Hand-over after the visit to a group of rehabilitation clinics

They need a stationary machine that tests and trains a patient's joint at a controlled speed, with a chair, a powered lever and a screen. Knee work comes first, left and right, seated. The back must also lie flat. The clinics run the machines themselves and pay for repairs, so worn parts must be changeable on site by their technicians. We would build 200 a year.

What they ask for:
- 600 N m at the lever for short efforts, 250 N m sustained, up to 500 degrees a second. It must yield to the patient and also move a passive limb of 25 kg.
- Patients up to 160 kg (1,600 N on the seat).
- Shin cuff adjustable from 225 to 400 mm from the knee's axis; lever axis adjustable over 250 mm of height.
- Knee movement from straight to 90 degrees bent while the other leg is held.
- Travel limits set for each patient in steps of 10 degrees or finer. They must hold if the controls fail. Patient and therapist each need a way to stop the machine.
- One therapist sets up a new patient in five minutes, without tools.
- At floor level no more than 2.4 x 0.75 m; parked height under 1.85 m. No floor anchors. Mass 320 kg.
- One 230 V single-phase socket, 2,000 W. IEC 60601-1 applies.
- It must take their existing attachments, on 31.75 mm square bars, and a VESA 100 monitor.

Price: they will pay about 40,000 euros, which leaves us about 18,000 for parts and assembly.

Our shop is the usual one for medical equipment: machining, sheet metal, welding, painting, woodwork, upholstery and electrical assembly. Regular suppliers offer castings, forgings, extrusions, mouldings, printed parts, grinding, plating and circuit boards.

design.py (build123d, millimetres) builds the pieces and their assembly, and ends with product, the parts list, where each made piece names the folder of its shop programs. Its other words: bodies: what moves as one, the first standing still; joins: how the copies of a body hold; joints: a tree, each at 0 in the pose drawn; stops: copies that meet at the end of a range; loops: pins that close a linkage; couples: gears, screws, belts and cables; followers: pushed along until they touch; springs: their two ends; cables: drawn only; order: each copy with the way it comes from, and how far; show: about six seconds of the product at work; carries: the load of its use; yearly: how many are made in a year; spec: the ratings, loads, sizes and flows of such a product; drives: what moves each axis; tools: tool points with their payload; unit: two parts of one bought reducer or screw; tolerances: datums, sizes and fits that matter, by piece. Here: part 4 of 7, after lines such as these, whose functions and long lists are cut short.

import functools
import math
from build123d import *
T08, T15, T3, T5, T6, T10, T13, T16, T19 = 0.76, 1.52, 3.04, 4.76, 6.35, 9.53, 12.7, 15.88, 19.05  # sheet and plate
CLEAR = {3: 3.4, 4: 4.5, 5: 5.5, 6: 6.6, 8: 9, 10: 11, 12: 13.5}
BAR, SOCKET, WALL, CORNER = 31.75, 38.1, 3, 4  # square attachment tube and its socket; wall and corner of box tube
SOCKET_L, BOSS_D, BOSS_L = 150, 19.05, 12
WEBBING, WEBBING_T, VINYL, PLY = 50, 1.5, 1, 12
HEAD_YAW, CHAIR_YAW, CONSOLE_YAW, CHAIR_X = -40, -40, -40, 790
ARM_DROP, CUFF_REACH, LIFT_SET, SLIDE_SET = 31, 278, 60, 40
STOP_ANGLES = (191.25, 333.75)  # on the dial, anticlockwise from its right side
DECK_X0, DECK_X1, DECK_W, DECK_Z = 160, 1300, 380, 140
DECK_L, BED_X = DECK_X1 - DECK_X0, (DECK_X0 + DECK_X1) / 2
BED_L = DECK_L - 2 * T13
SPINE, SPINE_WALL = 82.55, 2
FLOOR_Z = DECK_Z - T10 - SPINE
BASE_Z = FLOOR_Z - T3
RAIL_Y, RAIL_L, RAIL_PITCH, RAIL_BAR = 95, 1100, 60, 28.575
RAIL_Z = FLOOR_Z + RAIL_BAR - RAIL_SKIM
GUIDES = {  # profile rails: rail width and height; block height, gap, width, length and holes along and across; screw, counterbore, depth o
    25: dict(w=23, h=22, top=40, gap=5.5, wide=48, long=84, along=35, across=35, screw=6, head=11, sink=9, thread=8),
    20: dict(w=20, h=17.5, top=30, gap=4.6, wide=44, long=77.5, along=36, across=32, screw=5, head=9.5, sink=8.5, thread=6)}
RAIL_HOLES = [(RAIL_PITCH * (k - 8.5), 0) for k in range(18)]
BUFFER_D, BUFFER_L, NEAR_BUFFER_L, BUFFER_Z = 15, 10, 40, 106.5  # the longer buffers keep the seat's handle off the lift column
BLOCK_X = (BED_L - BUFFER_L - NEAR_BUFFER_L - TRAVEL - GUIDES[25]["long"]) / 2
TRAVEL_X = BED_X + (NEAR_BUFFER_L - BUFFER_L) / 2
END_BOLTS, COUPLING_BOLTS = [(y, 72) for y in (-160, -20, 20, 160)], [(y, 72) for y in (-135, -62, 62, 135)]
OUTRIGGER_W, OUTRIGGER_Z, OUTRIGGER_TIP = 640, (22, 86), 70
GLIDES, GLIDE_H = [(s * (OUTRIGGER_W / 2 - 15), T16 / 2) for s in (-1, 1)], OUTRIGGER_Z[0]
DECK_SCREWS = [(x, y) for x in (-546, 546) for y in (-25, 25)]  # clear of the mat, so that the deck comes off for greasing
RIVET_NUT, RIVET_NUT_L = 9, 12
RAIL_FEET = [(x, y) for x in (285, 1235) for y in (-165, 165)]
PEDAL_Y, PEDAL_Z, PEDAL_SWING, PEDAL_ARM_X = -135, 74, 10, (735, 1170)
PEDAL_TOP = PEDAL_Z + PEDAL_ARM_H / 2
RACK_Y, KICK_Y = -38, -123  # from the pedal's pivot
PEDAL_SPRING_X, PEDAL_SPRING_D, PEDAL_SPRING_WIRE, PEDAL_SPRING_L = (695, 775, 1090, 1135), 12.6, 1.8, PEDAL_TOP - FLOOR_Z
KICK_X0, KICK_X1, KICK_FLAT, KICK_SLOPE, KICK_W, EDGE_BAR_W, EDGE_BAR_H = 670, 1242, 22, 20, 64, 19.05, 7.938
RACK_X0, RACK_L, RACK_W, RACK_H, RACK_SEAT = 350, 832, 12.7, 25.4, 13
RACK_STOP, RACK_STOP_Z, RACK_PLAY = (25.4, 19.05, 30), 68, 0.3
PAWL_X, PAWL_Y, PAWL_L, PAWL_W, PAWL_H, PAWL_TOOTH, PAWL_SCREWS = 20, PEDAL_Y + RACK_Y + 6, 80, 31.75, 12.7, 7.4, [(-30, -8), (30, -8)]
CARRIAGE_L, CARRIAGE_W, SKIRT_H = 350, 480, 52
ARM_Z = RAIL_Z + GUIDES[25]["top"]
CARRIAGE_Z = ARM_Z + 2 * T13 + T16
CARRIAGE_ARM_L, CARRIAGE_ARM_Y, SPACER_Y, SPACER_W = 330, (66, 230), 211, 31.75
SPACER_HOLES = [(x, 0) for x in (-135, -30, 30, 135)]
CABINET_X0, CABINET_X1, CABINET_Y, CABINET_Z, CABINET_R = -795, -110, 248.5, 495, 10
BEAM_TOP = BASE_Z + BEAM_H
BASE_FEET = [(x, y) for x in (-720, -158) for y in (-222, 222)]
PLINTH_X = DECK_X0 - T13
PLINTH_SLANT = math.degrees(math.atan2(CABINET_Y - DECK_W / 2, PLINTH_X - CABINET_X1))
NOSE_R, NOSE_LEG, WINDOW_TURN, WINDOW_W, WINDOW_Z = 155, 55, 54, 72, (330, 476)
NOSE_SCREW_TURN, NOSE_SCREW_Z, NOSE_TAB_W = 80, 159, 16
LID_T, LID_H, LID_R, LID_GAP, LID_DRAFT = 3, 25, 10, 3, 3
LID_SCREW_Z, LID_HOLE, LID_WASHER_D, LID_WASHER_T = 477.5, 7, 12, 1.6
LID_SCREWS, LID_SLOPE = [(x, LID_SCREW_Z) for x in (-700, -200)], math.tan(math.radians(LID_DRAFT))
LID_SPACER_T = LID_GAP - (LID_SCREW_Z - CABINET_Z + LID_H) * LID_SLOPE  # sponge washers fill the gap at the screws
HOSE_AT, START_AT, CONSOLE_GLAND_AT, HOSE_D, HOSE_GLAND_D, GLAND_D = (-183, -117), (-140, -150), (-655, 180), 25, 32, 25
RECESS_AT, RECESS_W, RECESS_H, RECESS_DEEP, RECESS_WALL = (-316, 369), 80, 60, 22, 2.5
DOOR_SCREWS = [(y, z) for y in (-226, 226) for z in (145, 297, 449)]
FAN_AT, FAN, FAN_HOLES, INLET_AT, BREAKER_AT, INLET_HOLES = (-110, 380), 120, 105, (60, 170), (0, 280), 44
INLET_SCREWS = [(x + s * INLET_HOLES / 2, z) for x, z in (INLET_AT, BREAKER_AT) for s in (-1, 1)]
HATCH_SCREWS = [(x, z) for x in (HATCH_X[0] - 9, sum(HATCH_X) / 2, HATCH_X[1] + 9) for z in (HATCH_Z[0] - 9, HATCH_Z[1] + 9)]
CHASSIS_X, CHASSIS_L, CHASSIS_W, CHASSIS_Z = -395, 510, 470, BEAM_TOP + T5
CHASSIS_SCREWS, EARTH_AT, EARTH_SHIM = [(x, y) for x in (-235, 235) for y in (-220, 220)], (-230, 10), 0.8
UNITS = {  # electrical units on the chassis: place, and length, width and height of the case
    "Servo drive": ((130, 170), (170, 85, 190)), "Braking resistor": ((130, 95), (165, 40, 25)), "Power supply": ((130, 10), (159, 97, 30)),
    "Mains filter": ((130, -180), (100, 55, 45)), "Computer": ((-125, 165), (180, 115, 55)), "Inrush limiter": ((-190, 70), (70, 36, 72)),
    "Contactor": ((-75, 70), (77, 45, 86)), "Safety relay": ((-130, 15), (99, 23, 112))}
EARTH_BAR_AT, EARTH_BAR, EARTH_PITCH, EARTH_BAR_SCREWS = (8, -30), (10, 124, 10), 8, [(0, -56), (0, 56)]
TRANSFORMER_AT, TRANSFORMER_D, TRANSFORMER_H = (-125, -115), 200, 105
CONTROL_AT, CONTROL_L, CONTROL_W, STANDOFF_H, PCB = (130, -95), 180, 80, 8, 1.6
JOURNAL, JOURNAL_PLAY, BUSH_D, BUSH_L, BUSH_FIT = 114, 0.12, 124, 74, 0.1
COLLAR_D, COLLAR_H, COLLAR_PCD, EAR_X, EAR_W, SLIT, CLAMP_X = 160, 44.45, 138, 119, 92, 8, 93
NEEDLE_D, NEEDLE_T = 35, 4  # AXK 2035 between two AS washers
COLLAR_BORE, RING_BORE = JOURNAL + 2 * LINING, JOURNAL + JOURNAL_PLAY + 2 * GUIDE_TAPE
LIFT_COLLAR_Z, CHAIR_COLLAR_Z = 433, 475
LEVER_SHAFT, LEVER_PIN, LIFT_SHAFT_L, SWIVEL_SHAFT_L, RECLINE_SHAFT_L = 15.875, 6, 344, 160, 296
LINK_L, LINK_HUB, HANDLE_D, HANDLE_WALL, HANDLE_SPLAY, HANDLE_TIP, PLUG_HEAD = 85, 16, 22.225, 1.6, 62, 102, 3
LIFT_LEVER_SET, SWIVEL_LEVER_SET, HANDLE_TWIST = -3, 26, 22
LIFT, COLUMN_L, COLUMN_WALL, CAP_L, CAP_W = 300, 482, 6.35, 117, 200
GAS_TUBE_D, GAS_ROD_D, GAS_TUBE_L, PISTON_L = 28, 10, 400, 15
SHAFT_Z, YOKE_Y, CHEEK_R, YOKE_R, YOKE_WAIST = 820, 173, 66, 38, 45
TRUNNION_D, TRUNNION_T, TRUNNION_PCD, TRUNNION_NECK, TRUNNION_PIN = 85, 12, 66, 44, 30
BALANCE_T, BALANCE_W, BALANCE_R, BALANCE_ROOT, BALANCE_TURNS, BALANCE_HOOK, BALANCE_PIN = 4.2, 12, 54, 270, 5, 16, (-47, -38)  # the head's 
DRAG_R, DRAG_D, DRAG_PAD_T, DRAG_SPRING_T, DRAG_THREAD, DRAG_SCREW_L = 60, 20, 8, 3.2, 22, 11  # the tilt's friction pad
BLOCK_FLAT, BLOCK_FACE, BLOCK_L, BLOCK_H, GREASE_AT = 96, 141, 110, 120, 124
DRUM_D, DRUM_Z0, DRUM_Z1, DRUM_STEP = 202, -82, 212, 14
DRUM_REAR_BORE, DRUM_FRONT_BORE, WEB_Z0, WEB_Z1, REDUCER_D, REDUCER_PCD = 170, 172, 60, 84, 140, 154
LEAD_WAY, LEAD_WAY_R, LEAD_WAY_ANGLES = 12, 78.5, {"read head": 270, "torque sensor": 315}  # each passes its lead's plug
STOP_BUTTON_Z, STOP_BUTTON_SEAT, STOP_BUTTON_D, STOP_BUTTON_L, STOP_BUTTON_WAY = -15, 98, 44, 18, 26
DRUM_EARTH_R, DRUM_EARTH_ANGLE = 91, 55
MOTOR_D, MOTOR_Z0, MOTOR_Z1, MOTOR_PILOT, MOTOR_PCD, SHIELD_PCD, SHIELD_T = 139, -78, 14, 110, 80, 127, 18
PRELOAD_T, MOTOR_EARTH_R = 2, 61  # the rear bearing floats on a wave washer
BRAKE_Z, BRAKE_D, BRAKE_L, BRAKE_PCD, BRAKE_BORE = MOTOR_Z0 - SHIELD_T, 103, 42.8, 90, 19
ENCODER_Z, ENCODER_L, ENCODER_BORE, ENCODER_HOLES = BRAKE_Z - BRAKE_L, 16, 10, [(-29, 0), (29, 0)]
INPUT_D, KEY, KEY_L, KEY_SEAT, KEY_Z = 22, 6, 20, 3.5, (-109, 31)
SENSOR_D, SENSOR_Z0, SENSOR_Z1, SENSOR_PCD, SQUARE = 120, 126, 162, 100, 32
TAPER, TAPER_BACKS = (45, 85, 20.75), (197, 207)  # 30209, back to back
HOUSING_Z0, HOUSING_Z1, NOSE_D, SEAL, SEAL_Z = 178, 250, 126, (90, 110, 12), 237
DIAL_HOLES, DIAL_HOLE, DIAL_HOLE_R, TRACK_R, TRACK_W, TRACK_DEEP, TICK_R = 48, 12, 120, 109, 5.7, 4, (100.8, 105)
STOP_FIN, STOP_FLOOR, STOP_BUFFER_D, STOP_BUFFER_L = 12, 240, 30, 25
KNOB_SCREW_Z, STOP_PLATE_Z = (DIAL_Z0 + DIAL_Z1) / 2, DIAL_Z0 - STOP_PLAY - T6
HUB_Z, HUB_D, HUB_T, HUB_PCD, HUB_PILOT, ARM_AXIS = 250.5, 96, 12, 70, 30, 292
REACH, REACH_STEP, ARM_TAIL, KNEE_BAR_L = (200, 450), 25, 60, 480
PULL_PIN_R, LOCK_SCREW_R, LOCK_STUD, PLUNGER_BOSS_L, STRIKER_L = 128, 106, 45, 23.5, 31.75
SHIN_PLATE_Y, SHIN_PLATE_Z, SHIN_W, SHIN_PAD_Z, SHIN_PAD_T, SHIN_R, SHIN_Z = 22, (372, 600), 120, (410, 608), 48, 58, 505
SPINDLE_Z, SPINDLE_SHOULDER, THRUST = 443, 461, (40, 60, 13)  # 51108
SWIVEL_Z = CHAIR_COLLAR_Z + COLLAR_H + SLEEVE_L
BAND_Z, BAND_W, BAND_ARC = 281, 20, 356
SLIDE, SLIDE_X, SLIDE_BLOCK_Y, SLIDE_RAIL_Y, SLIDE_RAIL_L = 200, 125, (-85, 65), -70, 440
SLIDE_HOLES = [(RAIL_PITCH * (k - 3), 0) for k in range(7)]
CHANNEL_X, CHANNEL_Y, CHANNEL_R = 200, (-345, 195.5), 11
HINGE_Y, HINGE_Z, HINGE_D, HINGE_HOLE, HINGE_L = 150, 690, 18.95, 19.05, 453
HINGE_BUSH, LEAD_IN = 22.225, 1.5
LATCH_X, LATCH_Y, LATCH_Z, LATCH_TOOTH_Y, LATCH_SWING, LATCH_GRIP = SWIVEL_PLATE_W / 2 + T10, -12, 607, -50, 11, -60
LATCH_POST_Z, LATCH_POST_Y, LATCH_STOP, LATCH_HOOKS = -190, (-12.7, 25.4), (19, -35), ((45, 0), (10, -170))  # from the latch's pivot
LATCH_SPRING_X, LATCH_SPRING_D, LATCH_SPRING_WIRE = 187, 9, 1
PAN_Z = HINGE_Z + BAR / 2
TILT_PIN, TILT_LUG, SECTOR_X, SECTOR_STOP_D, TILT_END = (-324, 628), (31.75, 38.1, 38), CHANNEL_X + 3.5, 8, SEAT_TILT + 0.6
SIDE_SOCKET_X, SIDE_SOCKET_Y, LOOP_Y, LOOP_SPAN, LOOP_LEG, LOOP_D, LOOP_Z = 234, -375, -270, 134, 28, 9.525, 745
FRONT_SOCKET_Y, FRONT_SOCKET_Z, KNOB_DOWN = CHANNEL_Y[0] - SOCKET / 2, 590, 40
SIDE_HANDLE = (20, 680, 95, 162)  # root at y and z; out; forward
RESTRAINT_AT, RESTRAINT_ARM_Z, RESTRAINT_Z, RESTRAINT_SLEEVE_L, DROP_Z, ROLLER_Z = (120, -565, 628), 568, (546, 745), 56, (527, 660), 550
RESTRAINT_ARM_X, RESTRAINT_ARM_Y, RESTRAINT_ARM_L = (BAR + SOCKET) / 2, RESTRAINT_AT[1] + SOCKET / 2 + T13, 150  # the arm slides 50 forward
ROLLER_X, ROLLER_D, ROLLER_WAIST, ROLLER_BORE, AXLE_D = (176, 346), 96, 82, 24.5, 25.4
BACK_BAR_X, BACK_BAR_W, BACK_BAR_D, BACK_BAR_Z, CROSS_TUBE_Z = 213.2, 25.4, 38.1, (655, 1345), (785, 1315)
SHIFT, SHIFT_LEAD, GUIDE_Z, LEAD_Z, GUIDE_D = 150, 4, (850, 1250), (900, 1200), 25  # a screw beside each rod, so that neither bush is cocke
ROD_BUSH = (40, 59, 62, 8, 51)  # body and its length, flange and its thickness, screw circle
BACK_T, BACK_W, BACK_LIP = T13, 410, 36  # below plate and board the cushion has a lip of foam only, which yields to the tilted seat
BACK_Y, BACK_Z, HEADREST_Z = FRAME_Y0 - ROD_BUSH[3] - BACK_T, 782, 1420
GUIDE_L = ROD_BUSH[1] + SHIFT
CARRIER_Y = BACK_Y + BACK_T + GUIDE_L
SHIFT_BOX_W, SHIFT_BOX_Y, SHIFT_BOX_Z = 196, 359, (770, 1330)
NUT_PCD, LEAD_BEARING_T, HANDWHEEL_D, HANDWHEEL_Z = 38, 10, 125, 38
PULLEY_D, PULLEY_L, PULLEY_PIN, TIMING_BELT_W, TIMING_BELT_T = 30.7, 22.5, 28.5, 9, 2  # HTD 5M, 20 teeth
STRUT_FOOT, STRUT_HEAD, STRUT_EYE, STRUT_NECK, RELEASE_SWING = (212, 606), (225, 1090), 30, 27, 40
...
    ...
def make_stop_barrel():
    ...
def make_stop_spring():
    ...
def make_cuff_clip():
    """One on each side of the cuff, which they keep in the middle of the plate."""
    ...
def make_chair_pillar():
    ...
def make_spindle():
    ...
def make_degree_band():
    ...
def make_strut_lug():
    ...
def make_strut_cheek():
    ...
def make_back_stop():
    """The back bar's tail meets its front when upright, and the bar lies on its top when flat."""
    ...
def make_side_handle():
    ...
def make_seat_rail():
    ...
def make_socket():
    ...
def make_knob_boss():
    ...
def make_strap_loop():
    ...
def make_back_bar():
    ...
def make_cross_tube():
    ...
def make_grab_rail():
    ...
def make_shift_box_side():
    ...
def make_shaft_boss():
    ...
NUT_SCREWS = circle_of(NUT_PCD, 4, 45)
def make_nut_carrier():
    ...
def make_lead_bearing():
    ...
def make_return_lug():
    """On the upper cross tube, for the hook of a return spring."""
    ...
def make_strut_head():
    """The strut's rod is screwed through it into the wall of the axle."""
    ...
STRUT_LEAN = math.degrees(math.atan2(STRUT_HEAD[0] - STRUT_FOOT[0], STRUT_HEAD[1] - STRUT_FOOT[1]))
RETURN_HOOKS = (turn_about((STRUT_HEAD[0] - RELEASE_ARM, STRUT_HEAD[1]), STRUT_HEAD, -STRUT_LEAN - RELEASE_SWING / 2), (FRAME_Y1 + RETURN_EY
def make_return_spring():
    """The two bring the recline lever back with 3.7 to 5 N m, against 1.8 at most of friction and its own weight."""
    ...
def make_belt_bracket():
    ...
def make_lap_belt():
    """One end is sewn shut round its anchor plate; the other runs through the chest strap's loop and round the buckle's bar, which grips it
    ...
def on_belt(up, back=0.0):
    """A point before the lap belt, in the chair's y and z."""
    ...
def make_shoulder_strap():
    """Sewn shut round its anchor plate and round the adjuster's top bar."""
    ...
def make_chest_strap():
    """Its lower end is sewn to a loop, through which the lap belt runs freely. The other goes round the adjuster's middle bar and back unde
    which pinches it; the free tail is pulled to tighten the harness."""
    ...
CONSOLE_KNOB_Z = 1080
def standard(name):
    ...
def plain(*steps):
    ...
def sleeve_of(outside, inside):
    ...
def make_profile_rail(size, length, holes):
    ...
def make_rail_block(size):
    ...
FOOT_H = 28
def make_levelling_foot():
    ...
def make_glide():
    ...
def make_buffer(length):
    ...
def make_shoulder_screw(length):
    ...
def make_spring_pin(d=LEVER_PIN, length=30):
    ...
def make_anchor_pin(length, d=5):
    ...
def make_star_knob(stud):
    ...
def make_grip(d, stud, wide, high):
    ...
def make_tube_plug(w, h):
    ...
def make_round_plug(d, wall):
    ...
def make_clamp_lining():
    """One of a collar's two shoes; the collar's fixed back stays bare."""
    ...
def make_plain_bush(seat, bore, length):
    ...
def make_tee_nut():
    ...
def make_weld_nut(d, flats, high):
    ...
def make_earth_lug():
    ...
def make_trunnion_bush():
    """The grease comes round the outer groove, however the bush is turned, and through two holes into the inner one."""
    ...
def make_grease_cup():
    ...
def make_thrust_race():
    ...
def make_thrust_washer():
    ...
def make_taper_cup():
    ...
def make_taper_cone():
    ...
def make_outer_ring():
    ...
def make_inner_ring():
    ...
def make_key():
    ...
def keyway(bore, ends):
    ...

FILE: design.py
def make_brake_disc():
    with BuildPart() as disc:
        turned(hollow((BRAKE_Z - 24, 30, BRAKE_Z - 6.9, 77, BRAKE_Z - 0.1), (BRAKE_Z - 24, BRAKE_BORE, BRAKE_Z - 0.1)), 0)
        keyway(BRAKE_BORE, (BRAKE_Z - 24, BRAKE_Z))
    return disc.part


def make_encoder():
    with BuildPart() as encoder:
        rod(48, (ENCODER_Z - ENCODER_L, ENCODER_Z))
        slots(66, 10, (ENCODER_Z - 1, ENCODER_Z), [Pos()], Mode.ADD)
        hole(16.1, (ENCODER_Z - ENCODER_L, ENCODER_Z))
        hole(CLEAR[3], (ENCODER_Z - 1, ENCODER_Z), ENCODER_HOLES)
    return encoder.part


def make_encoder_hub():
    return sleeve_of((ENCODER_Z - ENCODER_L, 16, ENCODER_Z), (ENCODER_Z - ENCODER_L, ENCODER_BORE, ENCODER_Z))


LIMITER_D, LIMITER_HUB_D, LIMITER_Z, SENSOR_PILOT, MAGNET_BORE = 40, 32, (19, 47), 63, 68
SLIP_RING_D, SLIP_RING_Z, BRUSH_R, BRUSH_W, BRUSH_SCREWS = 138.8, (128, 146), (69.5, 83), 28, [(76.5, -8), (76.5, 8)]
REDUCER_Z1, CARRIER_Z, REDUCER_FLANGE_T, SENSOR_SEAT = 120, 104, 12, 146
SENSOR_BOLTS = circle_of(SENSOR_PCD, 8, 22.5)

def make_reducer():
    with BuildPart() as case:
        turned(hollow((MOTOR_Z1, REDUCER_D - 0.04, WEB_Z1, DRUM_FRONT_BORE - 4, WEB_Z1 + REDUCER_FLANGE_T, REDUCER_D - 2, REDUCER_Z1),
                      (MOTOR_Z1, MOTOR_PILOT, MOTOR_Z1 + 4, LIMITER_D + 8.1, 50.5, 20.1, CARRIER_Z - 0.1, SENSOR_D + 0.1, REDUCER_Z1)), 0)
        hole(8, (MOTOR_Z1, MOTOR_Z1 + 20), MOTOR_BOLTS)
        hole(CLEAR[8], (WEB_Z1, WEB_Z1 + REDUCER_FLANGE_T), REDUCER_BOLTS)
        hole(LEAD_WAY, (WEB_Z1, WEB_Z1 + REDUCER_FLANGE_T), LEAD_WAYS)
        hole(4, (WEB_Z1 + 4, WEB_Z1 + REDUCER_FLANGE_T), BRUSH_SCREWS)
    return case.part


def make_reducer_input():
    with BuildPart() as sun:
        turned(stepped(LIMITER_Z[0], LIMITER_D + 8, 50, 20, CARRIER_Z - 0.3), 0)
        hole(LIMITER_D, LIMITER_Z)
        keyway(LIMITER_D, LIMITER_Z)
    return sun.part


def make_limiter_hub():
    with BuildPart() as hub:
        ring(LIMITER_HUB_D, INPUT_D, (MOTOR_Z1 + 0.2, LIMITER_Z[1]))
        keyway(INPUT_D, (MOTOR_Z1, LIMITER_Z[1]))
    return hub.part


def make_limiter_sleeve():
    """It slips on its hub just above the motor's peak, so that the rotor's momentum never reaches reducer, sensor or range stop."""
    with BuildPart() as sleeve:
        ring(LIMITER_D, LIMITER_HUB_D, LIMITER_Z)
        block((LIMITER_D / 2 - 1, LIMITER_D / 2 + 2.5), KEY, LIMITER_Z)
    return sleeve.part


def make_reducer_output():
    with BuildPart() as flange:
        rod(SENSOR_D, (CARRIER_Z, SENSOR_Z0))
        hole(10, (SENSOR_Z0 - 19, SENSOR_Z0), SENSOR_BOLTS)
        hole(SENSOR_PILOT, (SENSOR_Z0 - 6, SENSOR_Z0))  # ISO 9409-1-100
        hole(8, (SENSOR_Z0 - 9, SENSOR_Z0), [(SENSOR_PCD / 2, 0)])
    return flange.part


def make_torque_sensor():
    with BuildPart() as sensor:
        turned(stepped(SENSOR_Z0 - 5, SENSOR_PILOT - 0.02, SENSOR_Z0, SENSOR_D, SENSOR_Z1, MAGNET_BORE - 0.04, SENSOR_Z1 + 3.5))
        hole(TAPER[0] + 6, (SENSOR_Z1, SENSOR_Z1 + 4))
        hole(8.02, (SENSOR_Z0, SENSOR_Z0 + 9), [(SENSOR_PCD / 2, 0)])
        loft([outline(oblong(SQUARE + 2 * lead, SQUARE + 2 * lead), "Z", SENSOR_Z1 - 1.5 + lead) for lead in (0, 1.5)], mode=Mode.SUBTRACT)
        block(SQUARE + 0.06, SQUARE + 0.06, (SQUARE_Z - 2, SENSOR_Z1), Mode.SUBTRACT)
        hole(CLEAR[10], (SENSOR_Z0, SENSOR_Z1), SENSOR_BOLTS)
        hole(17, (SENSOR_SEAT, SENSOR_Z1), SENSOR_BOLTS)
    return sensor.part


def make_magnet_ring():
    return sleeve_of((SENSOR_Z1, 80, SENSOR_Z1 + 12), (SENSOR_Z1, MAGNET_BORE, SENSOR_Z1 + 12))


def make_slip_ring():
    return sleeve_of((SLIP_RING_Z[0], SLIP_RING_D, SLIP_RING_Z[1]), (SLIP_RING_Z[0], SENSOR_D + 0.04, SLIP_RING_Z[1]))


def make_brush_block():
    with BuildPart() as brushes:
        block(BRUSH_R, BRUSH_W, (WEB_Z1 + REDUCER_FLANGE_T, SLIP_RING_Z[1]))
        hole(CLEAR[4], (WEB_Z1, SLIP_RING_Z[1]), BRUSH_SCREWS)
    return brushes.part


def make_read_head():
    with BuildPart() as head:
        block(28, (-55, -40.5), (HOUSING_Z0 - 10, HOUSING_Z0))
        hole(CLEAR[3], (HOUSING_Z0 - 10, HOUSING_Z0), READ_HEAD_SCREWS)
    return head.part


BALANCE_Z = (BLOCK_FACE + 0.5, BLOCK_FACE + 0.5 + BALANCE_W)
BALANCE_END = math.degrees(math.atan2(BALANCE_PIN[1], BALANCE_PIN[0]) - math.asin((4 + BALANCE_T / 2) / math.hypot(*BALANCE_PIN))) % 360


def make_balance_spring():
    """Its inner end lies in the trunnion's slot, its outer one behind a pin of the head. It is wound by one screw hole with the head upright, and gives 13 N m there, 31 level
    and 41 at the lowest, against 30 to 52 N m of overhang when level; the friction pad's 25 N m hold the difference, so that the unlocked head stays where it is put."""
    start, arc, steps = (TRUNNION_NECK + BALANCE_T) / 2, 360 * BALANCE_TURNS + BALANCE_ROOT - BALANCE_END, 8 * BALANCE_TURNS
    outer, inner = ([Vector(*polar(start + (BALANCE_R - start) * k / steps + side * BALANCE_T / 2 + 0.1, BALANCE_ROOT - arc * k / steps), BALANCE_Z[0]) for k in range(steps + 1)] for side in (1, -1))
    flanks = [Edge.make_three_point_arc(*side[k:k + 3]) for side in (outer, inner) for k in range(0, steps, 2)]
    with BuildPart() as spring:
        extrude(Face(Wire([*flanks, *[Edge.make_line(outer[k], inner[k]) for k in (0, -1)]])), amount=BALANCE_W, dir=(0, 0, 1))
        for angle, radii, bottom in ((BALANCE_ROOT, (BALANCE_HOOK + 2, start + 1.5), BLOCK_FACE + 2.3), (BALANCE_END, (BALANCE_R - 1.5, CHEEK_R - 1), BALANCE_Z[0])):
            prism([turn_about(p, (0, 0), angle) for p in [q[:2] for q in oblong(radii, BALANCE_T)]], (bottom, BALANCE_Z[1]))
    return spring.part


DRAG_Z = BLOCK_FACE + T10 + DRAG_PAD_T


def make_drag_screw():
    with BuildPart() as screw_:
        turned(stepped(0, DRAG_THREAD, DRAG_SCREW_L), 1)
        hexagon(10, (4, DRAG_SCREW_L), Mode.SUBTRACT)
    return screw_.part


def make_stop_button():
    with BuildPart() as button:
        turned([(0, -STOP_BUTTON_L), (8, -STOP_BUTTON_L), (8, 0), (12, 0), (12, 5, 2), (10, 5), (10, 10), (14, 10), (14, 18, 5), (0, 18)], 0)
    return button.part


GLAND_H, GLAND_THREAD = 16, 15


def make_gland(d, mouth):
    with BuildPart() as gland:
        turned(stepped(-GLAND_THREAD, d, 0)[:-1] + [(d / 2 + 3, 0), (d / 2 + 3, GLAND_H, 3), (0, GLAND_H)], 0)
        hexagon(d + 7, (0, 6))
        hole(mouth - 3, (-GLAND_THREAD, 6))
        hole(mouth, (6, GLAND_H))
    return gland.part


def make_panel_nut(d):
    with BuildPart() as nut:
        hexagon(d + 5, (-4, 0))
        hole(d, (-4, 0))
    return nut.part


# ================================================================ bought units of the cabinet, chair and console
def make_push_button(wide):
    with BuildPart() as button:
        turned([(0, -30), (8, -30), (8, 0), (wide / 2, 0), (wide / 2, 6, 3), (0, 6)], 0)
    return button.part


def make_unit(name):
    length, width, height = UNITS[name][1]
    with BuildPart() as case:
        prism(oblong(length, width, 2), (0, height))
        block(length + 28, 16, (0, 2))
        hole(CLEAR[4], (0, 2), [(s * (length / 2 + 7), 0) for s in (-1, 1)])
    return case.part


def make_transformer():
    with BuildPart() as transformer:
        prism(oblong(166, 166, 8), (0, 2))
        turned([(35, 2), (TRANSFORMER_D / 2, 2, 20), (TRANSFORMER_D / 2, TRANSFORMER_H, 20), (35, TRANSFORMER_H, 12)], 0)
        hole(CLEAR[4], (0, 2), grid(150, 150))
    return transformer.part


def make_fan():
    with BuildPart() as fan:
        prism(oblong(FAN, FAN, 6), (0, 25))
        hole(FAN - 6, (0, 25))
        rod(42, (0, 25))
        with PolarLocations(38, 4, 45), Locations((0, 0, 23)):
            Box(42, 5, 4)
        hole(4, (0, 10), grid(FAN_HOLES, FAN_HOLES))
    return fan.part


def make_inlet():
    with BuildPart() as inlet:
        prism(oblong(INLET_HOLES + 12, 32, 5), (0, 3))
        prism(oblong(32.6, 24.6, 2), (-26, 0))
        prism(oblong(29, 21, 3), (-17, 3), mode=Mode.SUBTRACT)
        hole(CLEAR[4], (0, 3), [(s * INLET_HOLES / 2, 0) for s in (-1, 1)])
    return inlet.part


def make_breaker():
    """Its rocker is the mains switch."""
    with BuildPart() as breaker:
        prism(oblong(INLET_HOLES + 12, 32, 5), (0, 3))
        prism(oblong(32.6, 24.6, 2), (-45, 0))
        prism([(-14, 3), (14, 3), (14, 10, 1), (0, 6, 30), (-14, 5, 1)], 20, "Y")
        hole(CLEAR[4], (0, 3), [(s * INLET_HOLES / 2, 0) for s in (-1, 1)])
    return breaker.part


def make_standoff():
    with BuildPart() as standoff:
        hexagon(5.5, (0, STANDOFF_H))
        rod(3, (-6, 0))
        hole(3, (STANDOFF_H - 6, STANDOFF_H))
    return standoff.part


def gas_tube(d, start, end):
    """A gas spring's tube, with a base of 10 and a rod guide of 20."""
    turned([(0, start), (d / 2, start), (d / 2, end), (GAS_ROD_D / 2 + 0.03, end), (GAS_ROD_D / 2 + 0.03, end - 20), (d / 2 - 1.5, end - 20), (d / 2 - 1.5, start + 10), (0, start + 10)], 0)


def make_gas_tube():
    with BuildPart() as tube:
        gas_tube(GAS_TUBE_D, 0, GAS_TUBE_L)
        rod(10, (-12, 0))
    return tube.part


def make_gas_rod():
    piston, top = GAS_TUBE_L - 20 - LIFT, COLUMN_L
    return plain(piston - PISTON_L, GAS_TUBE_D - 3.1, piston, GAS_ROD_D, top, 8, top + T13 + 10)


STRUT_NUT_H = 5
STRUT_TUBE_L = STRUT_L + STRUT_SPARE - STRUT_TRAVEL - STRUT_NECK - STRUT_NUT_H - 2


def make_strut_tube():
    with BuildPart() as tube:
        gas_tube(28, 18, STRUT_TUBE_L)
        prism([(-10, 19), (-10, -10, 10), (10, -10, 10), (10, 19)], STRUT_EYE - 0.2, "X")
        hole(10.1, STRUT_EYE, axis="X")
    return tube.part


def make_strut_nut():
    with BuildPart() as nut:
        hexagon(16, (-STRUT_NUT_H, 0))
        hole(GAS_ROD_D, (-STRUT_NUT_H, 0))
    return nut.part


def make_strut_rod():
    piston = STRUT_TUBE_L - 20 - STRUT_L - STRUT_SPARE
    with BuildPart() as rod_:
        turned(stepped(piston - PISTON_L, 24.9, piston, GAS_ROD_D, -STRUT_TIP), 0)
        hole(VALVE_D + 0.06, (-CAM_FLAT - VALVE_L - VALVE_TRAVEL, 0))
    return rod_.part


def make_valve_pin():
    return plain(-CAM_FLAT - VALVE_L, VALVE_D, -CAM_FLAT)


def make_rod_bush():
    d, length, flange, thick, pcd = ROD_BUSH
    with BuildPart() as bush:
        turned(hollow((-thick, flange, 0, d, length - thick), (-thick, GUIDE_D + 0.04, length - thick)), 0)
        hole(CLEAR[5], (-thick, 0), circle_of(pcd, 4, 45))
        hole(9.5, (-thick, -2.9), circle_of(pcd, 4, 45))
    return bush.part


def make_guide_rod():
    with BuildPart() as rod_:
        rod(GUIDE_D, (0, GUIDE_L))
        hole(12, (0, 25))
        hole(10, (GUIDE_L - 25, GUIDE_L))
    return rod_.part


LEAD_TIP, LEAD_COLLAR, HANDWHEEL_PIN = CARRIER_Y - SHIFT - 14 - SHIFT_BOX_Y, -T5 - 4, HANDWHEEL_Z + 12
PULLEY_Z = LEAD_BEARING_T + 0.1
TIMING_BELT_Z = (PULLEY_Z + 2.75, PULLEY_Z + 2.75 + TIMING_BELT_W)


def make_lead_screw(end, pins):
    with BuildPart() as screw_:
        turned(stepped(LEAD_TIP, 16, LEAD_COLLAR, 22, -T5 - 0.05, 11.98, end), 0)
        hole(4, 14, [(0, z) for z in pins], "X")
    return screw_.part


def make_pulley():
    with BuildPart() as pulley:
        turned(hollow((PULLEY_Z, 36, PULLEY_Z + 1.5, PULLEY_D, PULLEY_Z + 13, 36, PULLEY_Z + 14.5, 24, PULLEY_Z + PULLEY_L), (PULLEY_Z, 12, PULLEY_Z + PULLEY_L)), 0)
        hole(4, 30, [(0, PULLEY_PIN)], "X")
    return pulley.part


def make_timing_belt():
    with BuildPart() as belt:
        for d, mode in ((PULLEY_D + 2 * TIMING_BELT_T, Mode.ADD), (PULLEY_D, Mode.SUBTRACT)):
            slots(LEAD_Z[1] - LEAD_Z[0] + d, d, TIMING_BELT_Z, [Rot(0, 0, 90)], mode)
    return belt.part


def make_lead_nut():
    with BuildPart() as nut:
        turned(hollow((-10, 48, 0, 28, T16), (-10, 16, T16)), 0)
        hole(CLEAR[5], (-10, 0), NUT_SCREWS)
    return nut.part


def make_handwheel():
    z, r = HANDWHEEL_Z, HANDWHEEL_D / 2
    with BuildPart() as wheel:
        turned([(6, z), (14, z), (14, z + 20), (r - 16, z + 26), (r - 16, z + 18, 3), (r, z + 18, 7), (r, z + 36, 7), (r - 16, z + 36), (14, z + 28), (6, z + 28)], 0)
        rod(20, (z + 30, z + 90), [(0, r - 12)])
        hole(4, 30, [(0, HANDWHEEL_PIN)], "X")
    return wheel.part


def make_roller():
    length, r = ROLLER_X[1] - ROLLER_X[0], ROLLER_D / 2
    with BuildPart() as roller:
        turned([(ROLLER_BORE / 2, 0), (r + 3, 0, 18), (ROLLER_WAIST / 2 - 1, length / 2, 300), (r + 3, length, 18), (ROLLER_BORE / 2, length)], 0)
    return roller.part


def make_buckle():
    with BuildPart() as buckle:
        prism(oblong(BUCKLE_W, WEBBING + 12, 4), (0.75, 6.25))
        prism(oblong(BUCKLE_W - 26, WEBBING + 8, 6), (-2, 13))
        for side in (-1, 1):
            block((side * (BUCKLE_W / 2 - 12), side * (BUCKLE_W / 2 - 6.5)), WEBBING + 1, 20, Mode.SUBTRACT)
        block(26, 30, (9, 13), Mode.SUBTRACT)
    return buckle.part


def make_buckle_button():
    with BuildPart() as button:
        prism(oblong(25.6, 29.6, 2), (9, 14))
    return button.part


def make_strap_adjuster():
    top, middle, last = ADJUSTER_BARS
    with BuildPart() as adjuster:
        prism(oblong(WEBBING + 12, (-last[1], -top[0]), 4), (LIE, LIE + ADJUSTER_T))
        block(WEBBING + 1, 60, 20, Mode.SUBTRACT)
        for (start, end), floor in ((top, LIE), (middle, LIE), (last, LIE + WEBBING_T + 0.1)):
            prism(oblong((-end, -start), (floor, LIE + ADJUSTER_T), 1.4), WEBBING + 3, "X")
    return adjuster.part


def make_anchor_plate():
    wide = WEBBING / 2 + 8
    with BuildPart() as plate:
        prism([(x, y, r) for y, x, r in mirrored([(12, -14, 10), (wide, ANCHOR_SLOT - 7, 8), (wide, ANCHOR_BAR[1], 4)])], (0, T5))
        block((ANCHOR_SLOT, ANCHOR_BAR[1]), WEBBING + 2, (0, T5), Mode.SUBTRACT)
        prism(oblong(ANCHOR_BAR, (0, T5), WEBBING_T), WEBBING + 4, "Y")
        hole(CLEAR[8], (0, T5))
    return plate.part


SCREEN = ((6 - MONITOR[0] / 2, MONITOR[0] / 2 - 6), (34 - MONITOR[1] / 2, MONITOR[1] / 2 - 6))


def make_monitor():
    with BuildPart() as case:
        prism(oblong(*MONITOR[:2], 4), (8, MONITOR[2]))
        prism(oblong(MONITOR[0] - 90, MONITOR[1] - 70, 30), (0, 8))
        block(*[(start - 1.2, end + 1.2) for start, end in SCREEN], (MONITOR[2] - 1, MONITOR[2]), Mode.SUBTRACT)
        hole(4, (0, 10), grid(VESA, VESA))  # VESA 100
    return case.part


def make_screen():
    with BuildPart() as screen:
        block(*SCREEN, (MONITOR[2] - 1, MONITOR[2] - 0.2))
    return screen.part


def make_keyboard():
    with BuildPart() as case:
        prism(oblong(*KEYBOARD[:2], 8), (0, KEYBOARD[2] - 6))
    return case.part


def make_keys():
    floor = KEYBOARD[2] - 6
    with BuildPart() as keys:
        prism(oblong(KEYBOARD[0] - 8, KEYBOARD[1] - 8, 5), (floor, floor + 1.5))
        with Locations((0, 0, floor + 3.5)), GridLocations(19, 19, 6, 15):
            Box(16, 16, 4)
    return keys.part


def make_mouse():
    with BuildPart() as mouse:
        prism([(-52, 0), (52, 0), (52, 26, 20), (5, 36, 90), (-52, 20, 14)], 60, "Y")
        prism(oblong(104, 60, 27), (0, 40), mode=Mode.INTERSECT)
    return mouse.part


def make_hand_switch():
    return plain(-25, 24.6, 0, 30, HAND_SWITCH_H)


# ================================================================ frames
def shift(x=0.0, y=0.0, z=0.0, turn=0.0):
    return Pos(x, y, z) * Rot(0, 0, turn)


def toward(frame, x=0, y=0, z=0):
    """A direction of a frame, in the product's axes."""
    return [round(v, 6) for v in (frame * Pos(x, y, z)).position - frame.position]


def point(frame, x=0, y=0, z=0):
    return [round(v, 3) for v in (frame * Pos(x, y, z)).position]


SIDES, FLIP = (-1, 1), Rot(180, 0, 0)
SIDE_WAYS = ((-1, "-"), (1, "+"))
BED, CARRIAGE, PEDAL = Pos(BED_X, 0), Pos(CHAIR_X, 0), Pos(0, PEDAL_Y, PEDAL_Z)
CHASSIS, LID, DOOR = Pos(CHASSIS_X, 0, CHASSIS_Z), Pos(0, 0, CABINET_Z), facing("+X", CABINET_X0 - 2 * T15)
RECESS = facing("-Y", RECESS_DEEP - CABINET_Y, RECESS_AT)
YOKE = Rot(0, 0, HEAD_YAW)
HEAD = YOKE * Pos(0, 0, SHAFT_Z)
DRUM, NEAR, FAR = HEAD * facing("+X"), HEAD * facing("-Y"), HEAD * facing("+Y")
BUTTON_SEAT = DRUM * facing("+Y", STOP_BUTTON_SEAT, (0, STOP_BUTTON_Z))
ARM = DRUM * Rot(0, 0, 180 + ARM_DROP)
STOPS = [DRUM * Rot(0, 0, angle) for angle in STOP_ANGLES]
STOP_NAMES, STOP_PLUNGERS = ("extension", "flexion"), [stop * Pos(DIAL_HOLE_R, 0, STOP_PLATE_Z) * FLIP for stop in STOPS]
CUFF = ARM * Pos(CUFF_REACH, 0)
CLIPS = [CUFF * facing("-Y", SHIN_PLATE_Y, (0, SHIN_Z)) * Rot(0, 0, turn) for turn in (0, 180)]
REACH_PLUNGER = ARM * facing("-Y", -SOCKET / 2 - PLUNGER_BOSS_L, (PULL_PIN_R, ARM_AXIS))
CHAIR = CARRIAGE * Rot(0, 0, CHAIR_YAW)
LIFT_COLLAR, SWIVEL_COLLAR = Pos(0, 0, LIFT_COLLAR_Z), CHAIR * shift(z=CHAIR_COLLAR_Z, turn=90)
SWIVEL_SLEEVE = SWIVEL_COLLAR * Pos(0, 0, COLLAR_H) * FLIP
LIFT_SHAFT = LIFT_COLLAR * facing("-Y", 0, (CLAMP_X, COLLAR_H / 2)) * Rot(0, 0, LIFT_LEVER_SET)
SWIVEL_SHAFT = SWIVEL_COLLAR * facing("-Y", 0, (CLAMP_X, COLLAR_H / 2)) * Rot(0, 0, SWIVEL_LEVER_SET)
CLAMP_NUTS = [collar * facing("-Y", EAR_W / 2, (CLAMP_X, COLLAR_H / 2)) for collar in (LIFT_COLLAR, SWIVEL_COLLAR)]
LATCH = CHAIR * Pos(LATCH_X, LATCH_Y, LATCH_Z)
TILT_PLUNGER = CHAIR * facing("-X", CHANNEL_X - TILT_LUG[0], TILT_PIN)
STRUT = CHAIR * Pos(0, *STRUT_FOOT) * Rot(-STRUT_LEAN, 0, 0)
RECLINE_SHAFT = STRUT * facing("+X", 0, (0, STRUT_L))
SHAFT_BOSSES = [RECLINE_SHAFT * Pos(0, 0, s * (SHIFT_BOX_W - SHAFT_BOSS_L) / 2) for s in SIDES]
LEVER_ENDS = [shaft * Rot(0, turn, 0) * Pos(0, 0, length / 2 - T13) for shaft, length in ((LIFT_SHAFT, LIFT_SHAFT_L), (SWIVEL_SHAFT, SWIVEL_SHAFT_L), (RECLINE_SHAFT, RECLINE_SHAFT_L)) for turn in (0, 180)]
SEAT, BACK = CHAIR * Pos(0, 0, PAN_Z + T3), CHAIR * facing("-Y", BACK_Y, (0, BACK_Z))
HEADREST = CHAIR * facing("-Y", BACK_Y, (0, HEADREST_Z)) * Rot(0, 0, 90)
LEADS, GUARD = [CHAIR * facing("+Y", SHIFT_BOX_Y, (0, z)) for z in LEAD_Z], CHAIR * facing("+Y", SHIFT_BOX_Y, (0, sum(LEAD_Z) / 2))
CARRIERS = [CHAIR * facing("-Y", CARRIER_Y + T16, (0, z)) * Rot(0, 0, turn) for z, turn in zip(LEAD_Z, (0, 180))]
BELT = CHAIR * Pos(0, *BELT_ANCHOR) * Rot(-BELT_TILT, 0, 0)
SOCKETS = [CHAIR * Pos(0, FRONT_SOCKET_Y, FRONT_SOCKET_Z), *[CHAIR * facing("+Y", SIDE_SOCKET_Y, (s * SIDE_SOCKET_X, PAN_Z - SOCKET / 2)) * Rot(0, 0, 90 - s * 90) for s in SIDES],
           CHAIR * facing("+Y", FRONT_SOCKET_Y + BAR / 2 - SOCKET_L, (RESTRAINT_ARM_X, RESTRAINT_ARM_Z)) * Rot(0, 0, 90)]
RESTRAINT_SLEEVE = CHAIR * Pos(*RESTRAINT_AT)
RESTRAINT_END, ROLLER = CHAIR * facing("-Y", RESTRAINT_ARM_Y, (RESTRAINT_ARM_X, RESTRAINT_ARM_Z)), CHAIR * facing("+X", 0, (RESTRAINT_AT[1], ROLLER_Z))
CONSOLE = shift(*POST_AT, turn=CONSOLE_YAW)
MONITOR_AT = CONSOLE * facing("+X", MONITOR_X, (MONITOR_Y, MONITOR_Z))
KNOB_SEATS = [*[socket * facing("+X", SOCKET / 2, (0, KNOB_DOWN)) for socket in SOCKETS], RESTRAINT_SLEEVE * facing("-Y", -SOCKET / 2),
              CONSOLE * facing("-X", -CONSOLE_SLEEVE_D / 2, (0, CONSOLE_KNOB_Z))]
KNOB_STUD = 20
KNOB_LIFTS = [KNOB_STUD - (SOCKET - BAR) / 2, BOSS_L, BOSS_L, *[KNOB_STUD - (SOCKET - BAR) / 2] * 2, KNOB_STUD - (CONSOLE_SLEEVE_D - POST_D) / 2]
GLANDS = [DRUM * CAP_GLAND, LID * Pos(*HOSE_AT), LID * Pos(*CONSOLE_GLAND_AT)]
EARTH_STUDS = [DOOR * Pos(150, 240, T15), facing("+X", CABINET_X0, (-232, 220)) * Rot(0, 0, 180), shift(CABINET_X0 + 25, -40, BEAM_TOP, 180)]  # on door, shell and frame
EARTH_SEATS = [CHASSIS * shift(*EARTH_AT, turn=90), DRUM * shift(MOTOR_EARTH_R, 0, BRAKE_Z, -90) * FLIP, DRUM * Rot(0, 0, DRUM_EARTH_ANGLE) * shift(DRUM_EARTH_R, 0, DRUM_Z0, -85) * FLIP,
               *[place * Pos(0, 0, EARTH_SHIM) for place in EARTH_STUDS]]
EARTH_BAR_SEATS = [CHASSIS * Pos(*EARTH_BAR_AT) * Pos(*p, EARTH_BAR[2]) for p in EARTH_BAR_SCREWS]
SHEET_NUTS = [*[facing(way + "Y", -s * CABINET_Y, p) for s, way in SIDE_WAYS[::-1] for p in LID_SCREWS], *[facing("+X", CABINET_X0, p) for p in DOOR_SCREWS],
              *[facing("-Y", CABINET_Y, p) for p in HATCH_SCREWS], *[DOOR * Pos(*p, T15) for p in INLET_SCREWS]]
NOSE_SEATS = [Rot(0, 0, s * NOSE_SCREW_TURN) * facing("+X", NOSE_R, (0, NOSE_SCREW_Z)) for s in SIDES]
LID_SEATS = [facing(way + "Y", s * (CABINET_Y + T15), p) for s, way in SIDE_WAYS for p in LID_SCREWS]
LID_WASHERS = [place * Pos(0, 0, LID_SPACER_T + LID_T + LID_WASHER_D / 2 * LID_SLOPE - 0.03) for place in LID_SEATS]
FEET = [(x, y, FLOOR_Z) for x, y in RAIL_FEET] + [(x, y, BASE_Z + T5) for x, y in BASE_FEET]


def between(frame, start, end):
    """A place at start whose z points to end, both in a frame's y and z."""
    return frame * Pos(0, *start[:2]) * Rot(-math.degrees(math.atan2(end[0] - start[0], end[1] - start[1])), 0, 0)


def tube_end(before, end):
    return Location(Plane(end[:3], z_dir=Vector(end[:3]) - Vector(before[:3])))


LEVER_HANDLES = [place * Pos(0, 0, T13 + HANDLE_D / 2) * Rot(0, (-1) ** k * HANDLE_TWIST, 0) for k, place in enumerate(LEVER_ENDS)]
LEVER_PLUGS = [place * tube_end(path[1], end) for place, path in zip(LEVER_HANDLES, [HANDLE_PATH] * 4 + [RECLINE_PATH] * 2) for end in path[::2]]
SIDE_HANDLES = [CHAIR * Pos(s * CHANNEL_X, *SIDE_HANDLE[:2]) * Rot(0, 90 - s * 90, 0) for s in SIDES]
SQUARE_PLUGS = [CUFF * facing("-X", BAR / 2 - KNEE_BAR_L, (0, ARM_AXIS)),
                *[CHAIR * facing(way + "Z", z, at) for at, ends in (((0, FRONT_SOCKET_Y), RESTRAINT_Z), (RESTRAINT_AT, DROP_Z)) for way, z in zip("-+", ends)],
                RESTRAINT_END * FLIP * Pos(0, 0, RESTRAINT_ARM_L)]
BELT_BRACKETS = [CHAIR * Pos(0, *BELT_ANCHOR) * Rot(0, turn, 0) for turn in (180, 0)]
ANCHORS = [*[BELT * facing(way + "X", s * (BELT_X + T5)) * Rot(0, 0, 180) for s, way in SIDE_WAYS],
           *[CHAIR * facing("+Y", BACK_Y + BACK_T, (s * STRAP_X, STRAP_SCREW_Z)) * Rot(0, 0, -90) for s in SIDES]]
STRAP_SEATS = [*[place * facing("+Y", BACK_Y + BACK_T + T5 - BELT_ANCHOR[0], p) for place in BELT_BRACKETS for p in BRACKET_SCREWS], *[place * Pos(0, 0, T5) for place in ANCHORS[2:]]]
LATCH_SPRING = between(LATCH * Pos(LATCH_SPRING_X - LATCH_X, 0), *LATCH_HOOKS) * Pos(0, 0, 2.5)
RETURN_SPRINGS = [between(CHAIR * Pos(s * RELEASE_X, 0), *RETURN_HOOKS) * Pos(0, 0, RETURN_SEAT) for s in SIDES]
ADJUSTER = between(CHAIR, STRAP_CHEST, on_belt(STRAP_KNEE)) * facing("+Y", 0, (0, ADJUSTER_DOWN))
CHEEKS = [shift((CABINET_X1 + PLINTH_X) / 2, s * (CABINET_Y + DECK_W / 2) / 2, BASE_Z, -s * PLINTH_SLANT) * Pos(0.6, -s * T6 / 2) * facing("-Y") for s in SIDES]

if __name__ == "__main__":
    rail_seat, end_plate, foot_pad, foot, buffer = make_rail_seat(), make_end_plate(), make_foot_pad(), make_levelling_foot(), make_buffer(BUFFER_L)
    near_buffer = make_buffer(NEAR_BUFFER_L)
    floor_rail, floor_block = make_profile_rail(25, RAIL_L, RAIL_HOLES), make_rail_block(25)
    slide_rail, slide_block = make_profile_rail(20, SLIDE_RAIL_L, SLIDE_HOLES), make_rail_block(20)
    pedal_lug, pedal_arm, pedal_spring, long_pivot, short_pivot = make_pedal_lug(), make_pedal_arm(), make_pedal_spring(), make_shoulder_screw(20), make_shoulder_screw(10)
    carriage_arm, spacer, skirt, flange, cheek = make_carriage_arm(), make_carriage_spacer(), make_carriage_skirt(), make_foot_flange(), make_plinth_cheek()
    sleeve, bush, collar, link, handle, spring_pin = make_guide_sleeve(), make_guide_bush(), make_clamp_collar(), make_lever_link(), make_lever_handle(), make_spring_pin()
    gland, gland_nut, button_nut, standoff = make_gland(HOSE_GLAND_D, HOSE_D), make_panel_nut(HOSE_GLAND_D), make_panel_nut(16), make_standoff()
    trunnion, saddle, grease_cup, key = make_trunnion(), make_trunnion_block(), make_grease_cup(), make_key()
    trunnion_bush, lid_spacer, lid_washer = make_trunnion_bush(), *[sleeve_of((0, LID_WASHER_D, t), (0, 4.3, t)) for t in (LID_SPACER_T, LID_WASHER_T)]
    outer_ring, inner_ring, cup, cone = make_outer_ring(), make_inner_ring(), make_taper_cup(), make_taper_cone()
    range_stop, stop_plate, stop_pin, stop_knob, stop_buffer = make_range_stop(), make_stop_plate(), make_stop_pin(), make_star_knob(40), plain(-10, 8, 0, STOP_BUFFER_D, STOP_BUFFER_L)
    stop_barrel, stop_spring, pull_knob, nose_tab, cuff_clip = make_stop_barrel(), make_stop_spring(), make_grip(5, 10, 25, 18), make_nose_tab(), make_cuff_clip()
    knob, knob_boss = make_star_knob(KNOB_STUD), make_knob_boss()
    strut_lug, strut_tube, strut_rod, side_handle, seat_rail = make_strut_lug(), make_strut_tube(), make_strut_rod(), make_side_handle(), make_seat_rail()
    strut_pivot, back_stop, box_side = make_shoulder_screw(STRUT_PIVOT_L), make_back_stop(), make_shift_box_side()
    socket, loop, tee_nut, hinge_washer = make_socket(), make_strap_loop(), make_tee_nut(), sleeve_of((0, 24, 2), (0, 8.4, 2))
    back_bar, cross_tube, grab_rail, plug, rod_bush, guide_rod = make_back_bar(), make_cross_tube(), make_grab_rail(), make_tube_plug(BACK_BAR_W, BACK_BAR_D), make_rod_bush(), make_guide_rod()
    handle_plug, square_plug, beam_plug = make_round_plug(HANDLE_D, HANDLE_WALL), make_tube_plug(BAR, BAR), make_tube_plug(STRUT_BEAM, STRUT_BEAM)
    weld_nut, sheet_nut, rivet_nut = make_weld_nut(6, 11, 5), make_weld_nut(4, 9, 3.5), sleeve_of((-RIVET_NUT_L, RIVET_NUT, 0), (-RIVET_NUT_L, 6, 0))
    rack_stop, spring_stud, glide, lid_rib, strut_cheek = make_rack_stop(), plain(0, 8, 10), make_glide(), make_lid_rib(), make_strut_cheek()
    lining, clamp_nut, needle_bearing = make_clamp_lining(), make_clamp_nut(), sleeve_of((0, NEEDLE_D, NEEDLE_T), (0, 20.1, NEEDLE_T))
    release_pin, strut_nut, return_lug, return_spring, recline_handle = make_anchor_pin(RELEASE_PIN_L, LEVER_PIN), make_strut_nut(), make_return_lug(), make_return_spring(), make_recline_handle()
    guide_ring, guide_tape = make_guide_ring(), sleeve_of((0.5, RING_BORE - 0.04, T13 - 0.5), (0.5, JOURNAL + JOURNAL_PLAY, T13 - 0.5))
    opening_spring = sleeve_of((-SLIT / 2, 40, SLIT / 2), (-SLIT / 2, 20.4, SLIT / 2))
    earth_washer, earth_lug, earth_stud = sleeve_of((0, 10, EARTH_SHIM), (0, 5.3, EARTH_SHIM)), make_earth_lug(), plain(0, 6.5, EARTH_SHIM, 5, 10)
    lead_bearing, lead_nut, nut_carrier, pulley, cross_pin = make_lead_bearing(), make_lead_nut(), make_nut_carrier(), make_pulley(), make_spring_pin(4, 24)
    lap_belt, shoulder_strap, chest_strap, adjuster = make_lap_belt(), make_shoulder_strap(), make_chest_strap(), make_strap_adjuster()
    belt_bracket, anchor_plate, shaft_boss, strut_head, valve_pin = make_belt_bracket(), make_anchor_plate(), make_shaft_boss(), make_strut_head(), make_valve_pin()
    seat_bush, back_bush = (make_plain_bush(HINGE_BUSH, HINGE_HOLE, length) for length in (BAR, BACK_BAR_W))
    shaft_bush, axle_bush = make_plain_bush(SHAFT_BUSH, LEVER_SHAFT + 0.075, SHAFT_BUSH_L), make_plain_bush(AXLE_BUSH, STRUT_AXLE_D + 0.03, SHAFT_BOSS_L)
    taper_places = [DRUM * Pos(0, 0, TAPER_BACKS[0]) * FLIP, DRUM * Pos(0, 0, TAPER_BACKS[1])]
    assembly = Compound(children=[
        BED * Pos(0, 0, BASE_Z) * make_rail_pan(),  # Rail pan-1
        BED * Pos(0, 0, FLOOR_Z + SPINE / 2) * make_spine(),  # Spine-1
        *[BED * Pos(0, s * RAIL_Y, FLOOR_Z + RAIL_BAR / 2) * rail_seat for s in SIDES],  # Rail seat
        *[facing("+X", x, (0, BASE_Z)) * end_plate for x in (DECK_X0, DECK_X1 - T13)],  # End plate
        *[Pos(x + 10 + T13 / 2, PEDAL_Y, FLOOR_Z) * pedal_lug for x in PEDAL_ARM_X],  # Pedal lug
        *[Pos(*p) * foot_pad for p in FEET],  # Foot pad
        *[Pos(x, y, FOOT_H) * foot for x, y, _ in FEET],  # Levelling foot
        *[Pos(x, y, BASE_Z) * FLIP * standard("Foot nut") for x, y, _ in FEET],  # Foot nut
        facing("+X", DECK_X1, (0, OUTRIGGER_Z[0])) * make_outrigger(),  # Outrigger-1
        *[Pos(DECK_X1 + x, y, OUTRIGGER_Z[0] - GLIDE_H) * glide for y, x in GLIDES],  # Glide
        *[facing("+X", DECK_X1 + T16, p) * standard("Outrigger bolt") for p in END_BOLTS],  # Outrigger bolt
        *[facing("+X", DECK_X0 + T13, p) * standard("Coupling bolt") for p in COUPLING_BOLTS],  # Coupling bolt
        *[BED * Pos(0, s * RAIL_Y, RAIL_Z) * floor_rail for s in SIDES],  # Floor rail
        *[BED * Pos(x, s * RAIL_Y, RAIL_Z + GUIDES[25]["h"] - GUIDES[25]["sink"]) * standard("Rail screw") for s in SIDES for x, _ in RAIL_HOLES],  # Rail screw
        *[BED * facing("+X", -BED_L / 2, (s * RAIL_Y, BUFFER_Z)) * near_buffer for s in SIDES],  # Near buffer
        *[BED * facing("-X", BED_L / 2, (s * RAIL_Y, BUFFER_Z)) * buffer for s in SIDES],  # Far buffer
        *[BED * Pos(*p, DECK_Z - T10) * rivet_nut for p in DECK_SCREWS],  # Rivet nut
        BED * Pos(0, 0, DECK_Z - T10) * make_deck(),  # Deck-1
        *[BED * Pos(*p, DECK_Z) * standard("Deck screw") for p in DECK_SCREWS],  # Deck screw
        BED * Pos(0, 0, DECK_Z) * make_mat(),  # Mat-1
        facing("-Y", -DECK_W / 2, (TRAVEL_X, DECK_Z - T10 / 2)) * make_rail_scale(),  # Rail scale-1
        *[PEDAL * facing("-X", x + 10) * long_pivot for x in PEDAL_ARM_X],  # Pedal pivot
        *[Pos(x, T3 - DECK_W / 2, RACK_STOP_Z) * rack_stop for x in (RACK_X0 - RACK_PLAY - RACK_STOP[0] / 2, RACK_X0 + RACK_L + RACK_PLAY + RACK_STOP[0] / 2)],  # Rack stop
        *[Pos(x, PEDAL_Y + RACK_Y, FLOOR_Z) * spring_stud for x in PEDAL_SPRING_X],  # Spring stud
        *[Pos(x, PEDAL_Y + RACK_Y, PEDAL_TOP) * FLIP * standard("Spring spigot") for x in PEDAL_SPRING_X],  # Spring spigot
        *[Pos(x, PEDAL_Y + RACK_Y, FLOOR_Z) * pedal_spring for x in PEDAL_SPRING_X],  # Pedal spring
        *[PEDAL * Pos(x, 0) * pedal_arm for x in PEDAL_ARM_X],  # Pedal arm
        Pos(RACK_X0, PEDAL_Y + RACK_Y, PEDAL_TOP) * make_rack(),  # Rack-1
        *[Pos(x, PEDAL_Y + RACK_Y, PEDAL_TOP + RACK_SEAT) * standard("Rack screw") for x in PEDAL_ARM_X],  # Rack screw
        Pos(KICK_X, PEDAL_Y + KICK_Y, PEDAL_TOP) * make_kick_board(),  # Kick board-1
        Pos(KICK_X, PEDAL_Y + KICK_Y, PEDAL_TOP + T6) * make_kick_edge(),  # Kick edge-1
        *[Pos(x, PEDAL_Y + KICK_Y, PEDAL_TOP + T6 + EDGE_BAR_H) * standard("Kick screw") for x in PEDAL_ARM_X],  # Kick screw

        *[CARRIAGE * Pos(x, s * RAIL_Y, RAIL_Z) * floor_block for s in SIDES for x in (-BLOCK_X, BLOCK_X)],  # Floor rail block
        *[CARRIAGE * shift(z=ARM_Z, turn=turn) * carriage_arm for turn in (0, 180)],  # Carriage arm
        *[CARRIAGE * shift(z=ARM_Z + T13, turn=turn) * Pos(*p) * standard("Block screw") for turn in (0, 180) for p in ARM_BLOCK_HOLES],  # Block screw
        CARRIAGE * Pos(PAWL_X, PAWL_Y, ARM_Z) * FLIP * make_pawl(),  # Pawl-1
        *[CARRIAGE * Pos(*p, ARM_Z + T13) * standard("Pawl screw") for p in ARM_PAWL_HOLES],  # Pawl screw
        CARRIAGE * Pos(0, 0, CARRIAGE_Z - T13) * make_carriage_top(),  # Carriage top-1
        *[CARRIAGE * Pos(0, s * SPACER_Y, ARM_Z + T13) * spacer for s in SIDES],  # Carriage spacer
        *[CARRIAGE * Rot(0, 0, turn) * facing("-Y", T6 - CARRIAGE_W / 2, (0, CARRIAGE_Z - T13)) * skirt for turn in (0, 180)],  # Carriage skirt
        *[CARRIAGE * Pos(x, s * SPACER_Y, ARM_Z) * FLIP * standard("Carriage screw") for s in SIDES for x, _ in SPACER_HOLES],  # Carriage screw
        CARRIAGE * Pos(0, 0, CARRIAGE_Z) * flange,  # Chair flange-1
        *[CARRIAGE * Pos(*p, CARRIAGE_Z + T13) * standard("Chair bolt") for p in FLANGE_BOLTS],  # Chair bolt
        CARRIAGE * Pos(0, 0, CARRIAGE_Z) * make_chair_pillar(),  # Chair pillar-1
        CARRIAGE * Pos(0, 0, SPINDLE_Z) * make_spindle(),  # Spindle-1
        CARRIAGE * shift(z=BAND_Z, turn=-90) * make_degree_band(),  # Degree band-1
        CARRIAGE * Pos(0, 0, SWIVEL_Z - THRUST[2]) * make_thrust_race(),  # Thrust bearing race-1
        CARRIAGE * Pos(0, 0, SWIVEL_Z - THRUST[2]) * make_thrust_washer(),  # Thrust bearing washer-1
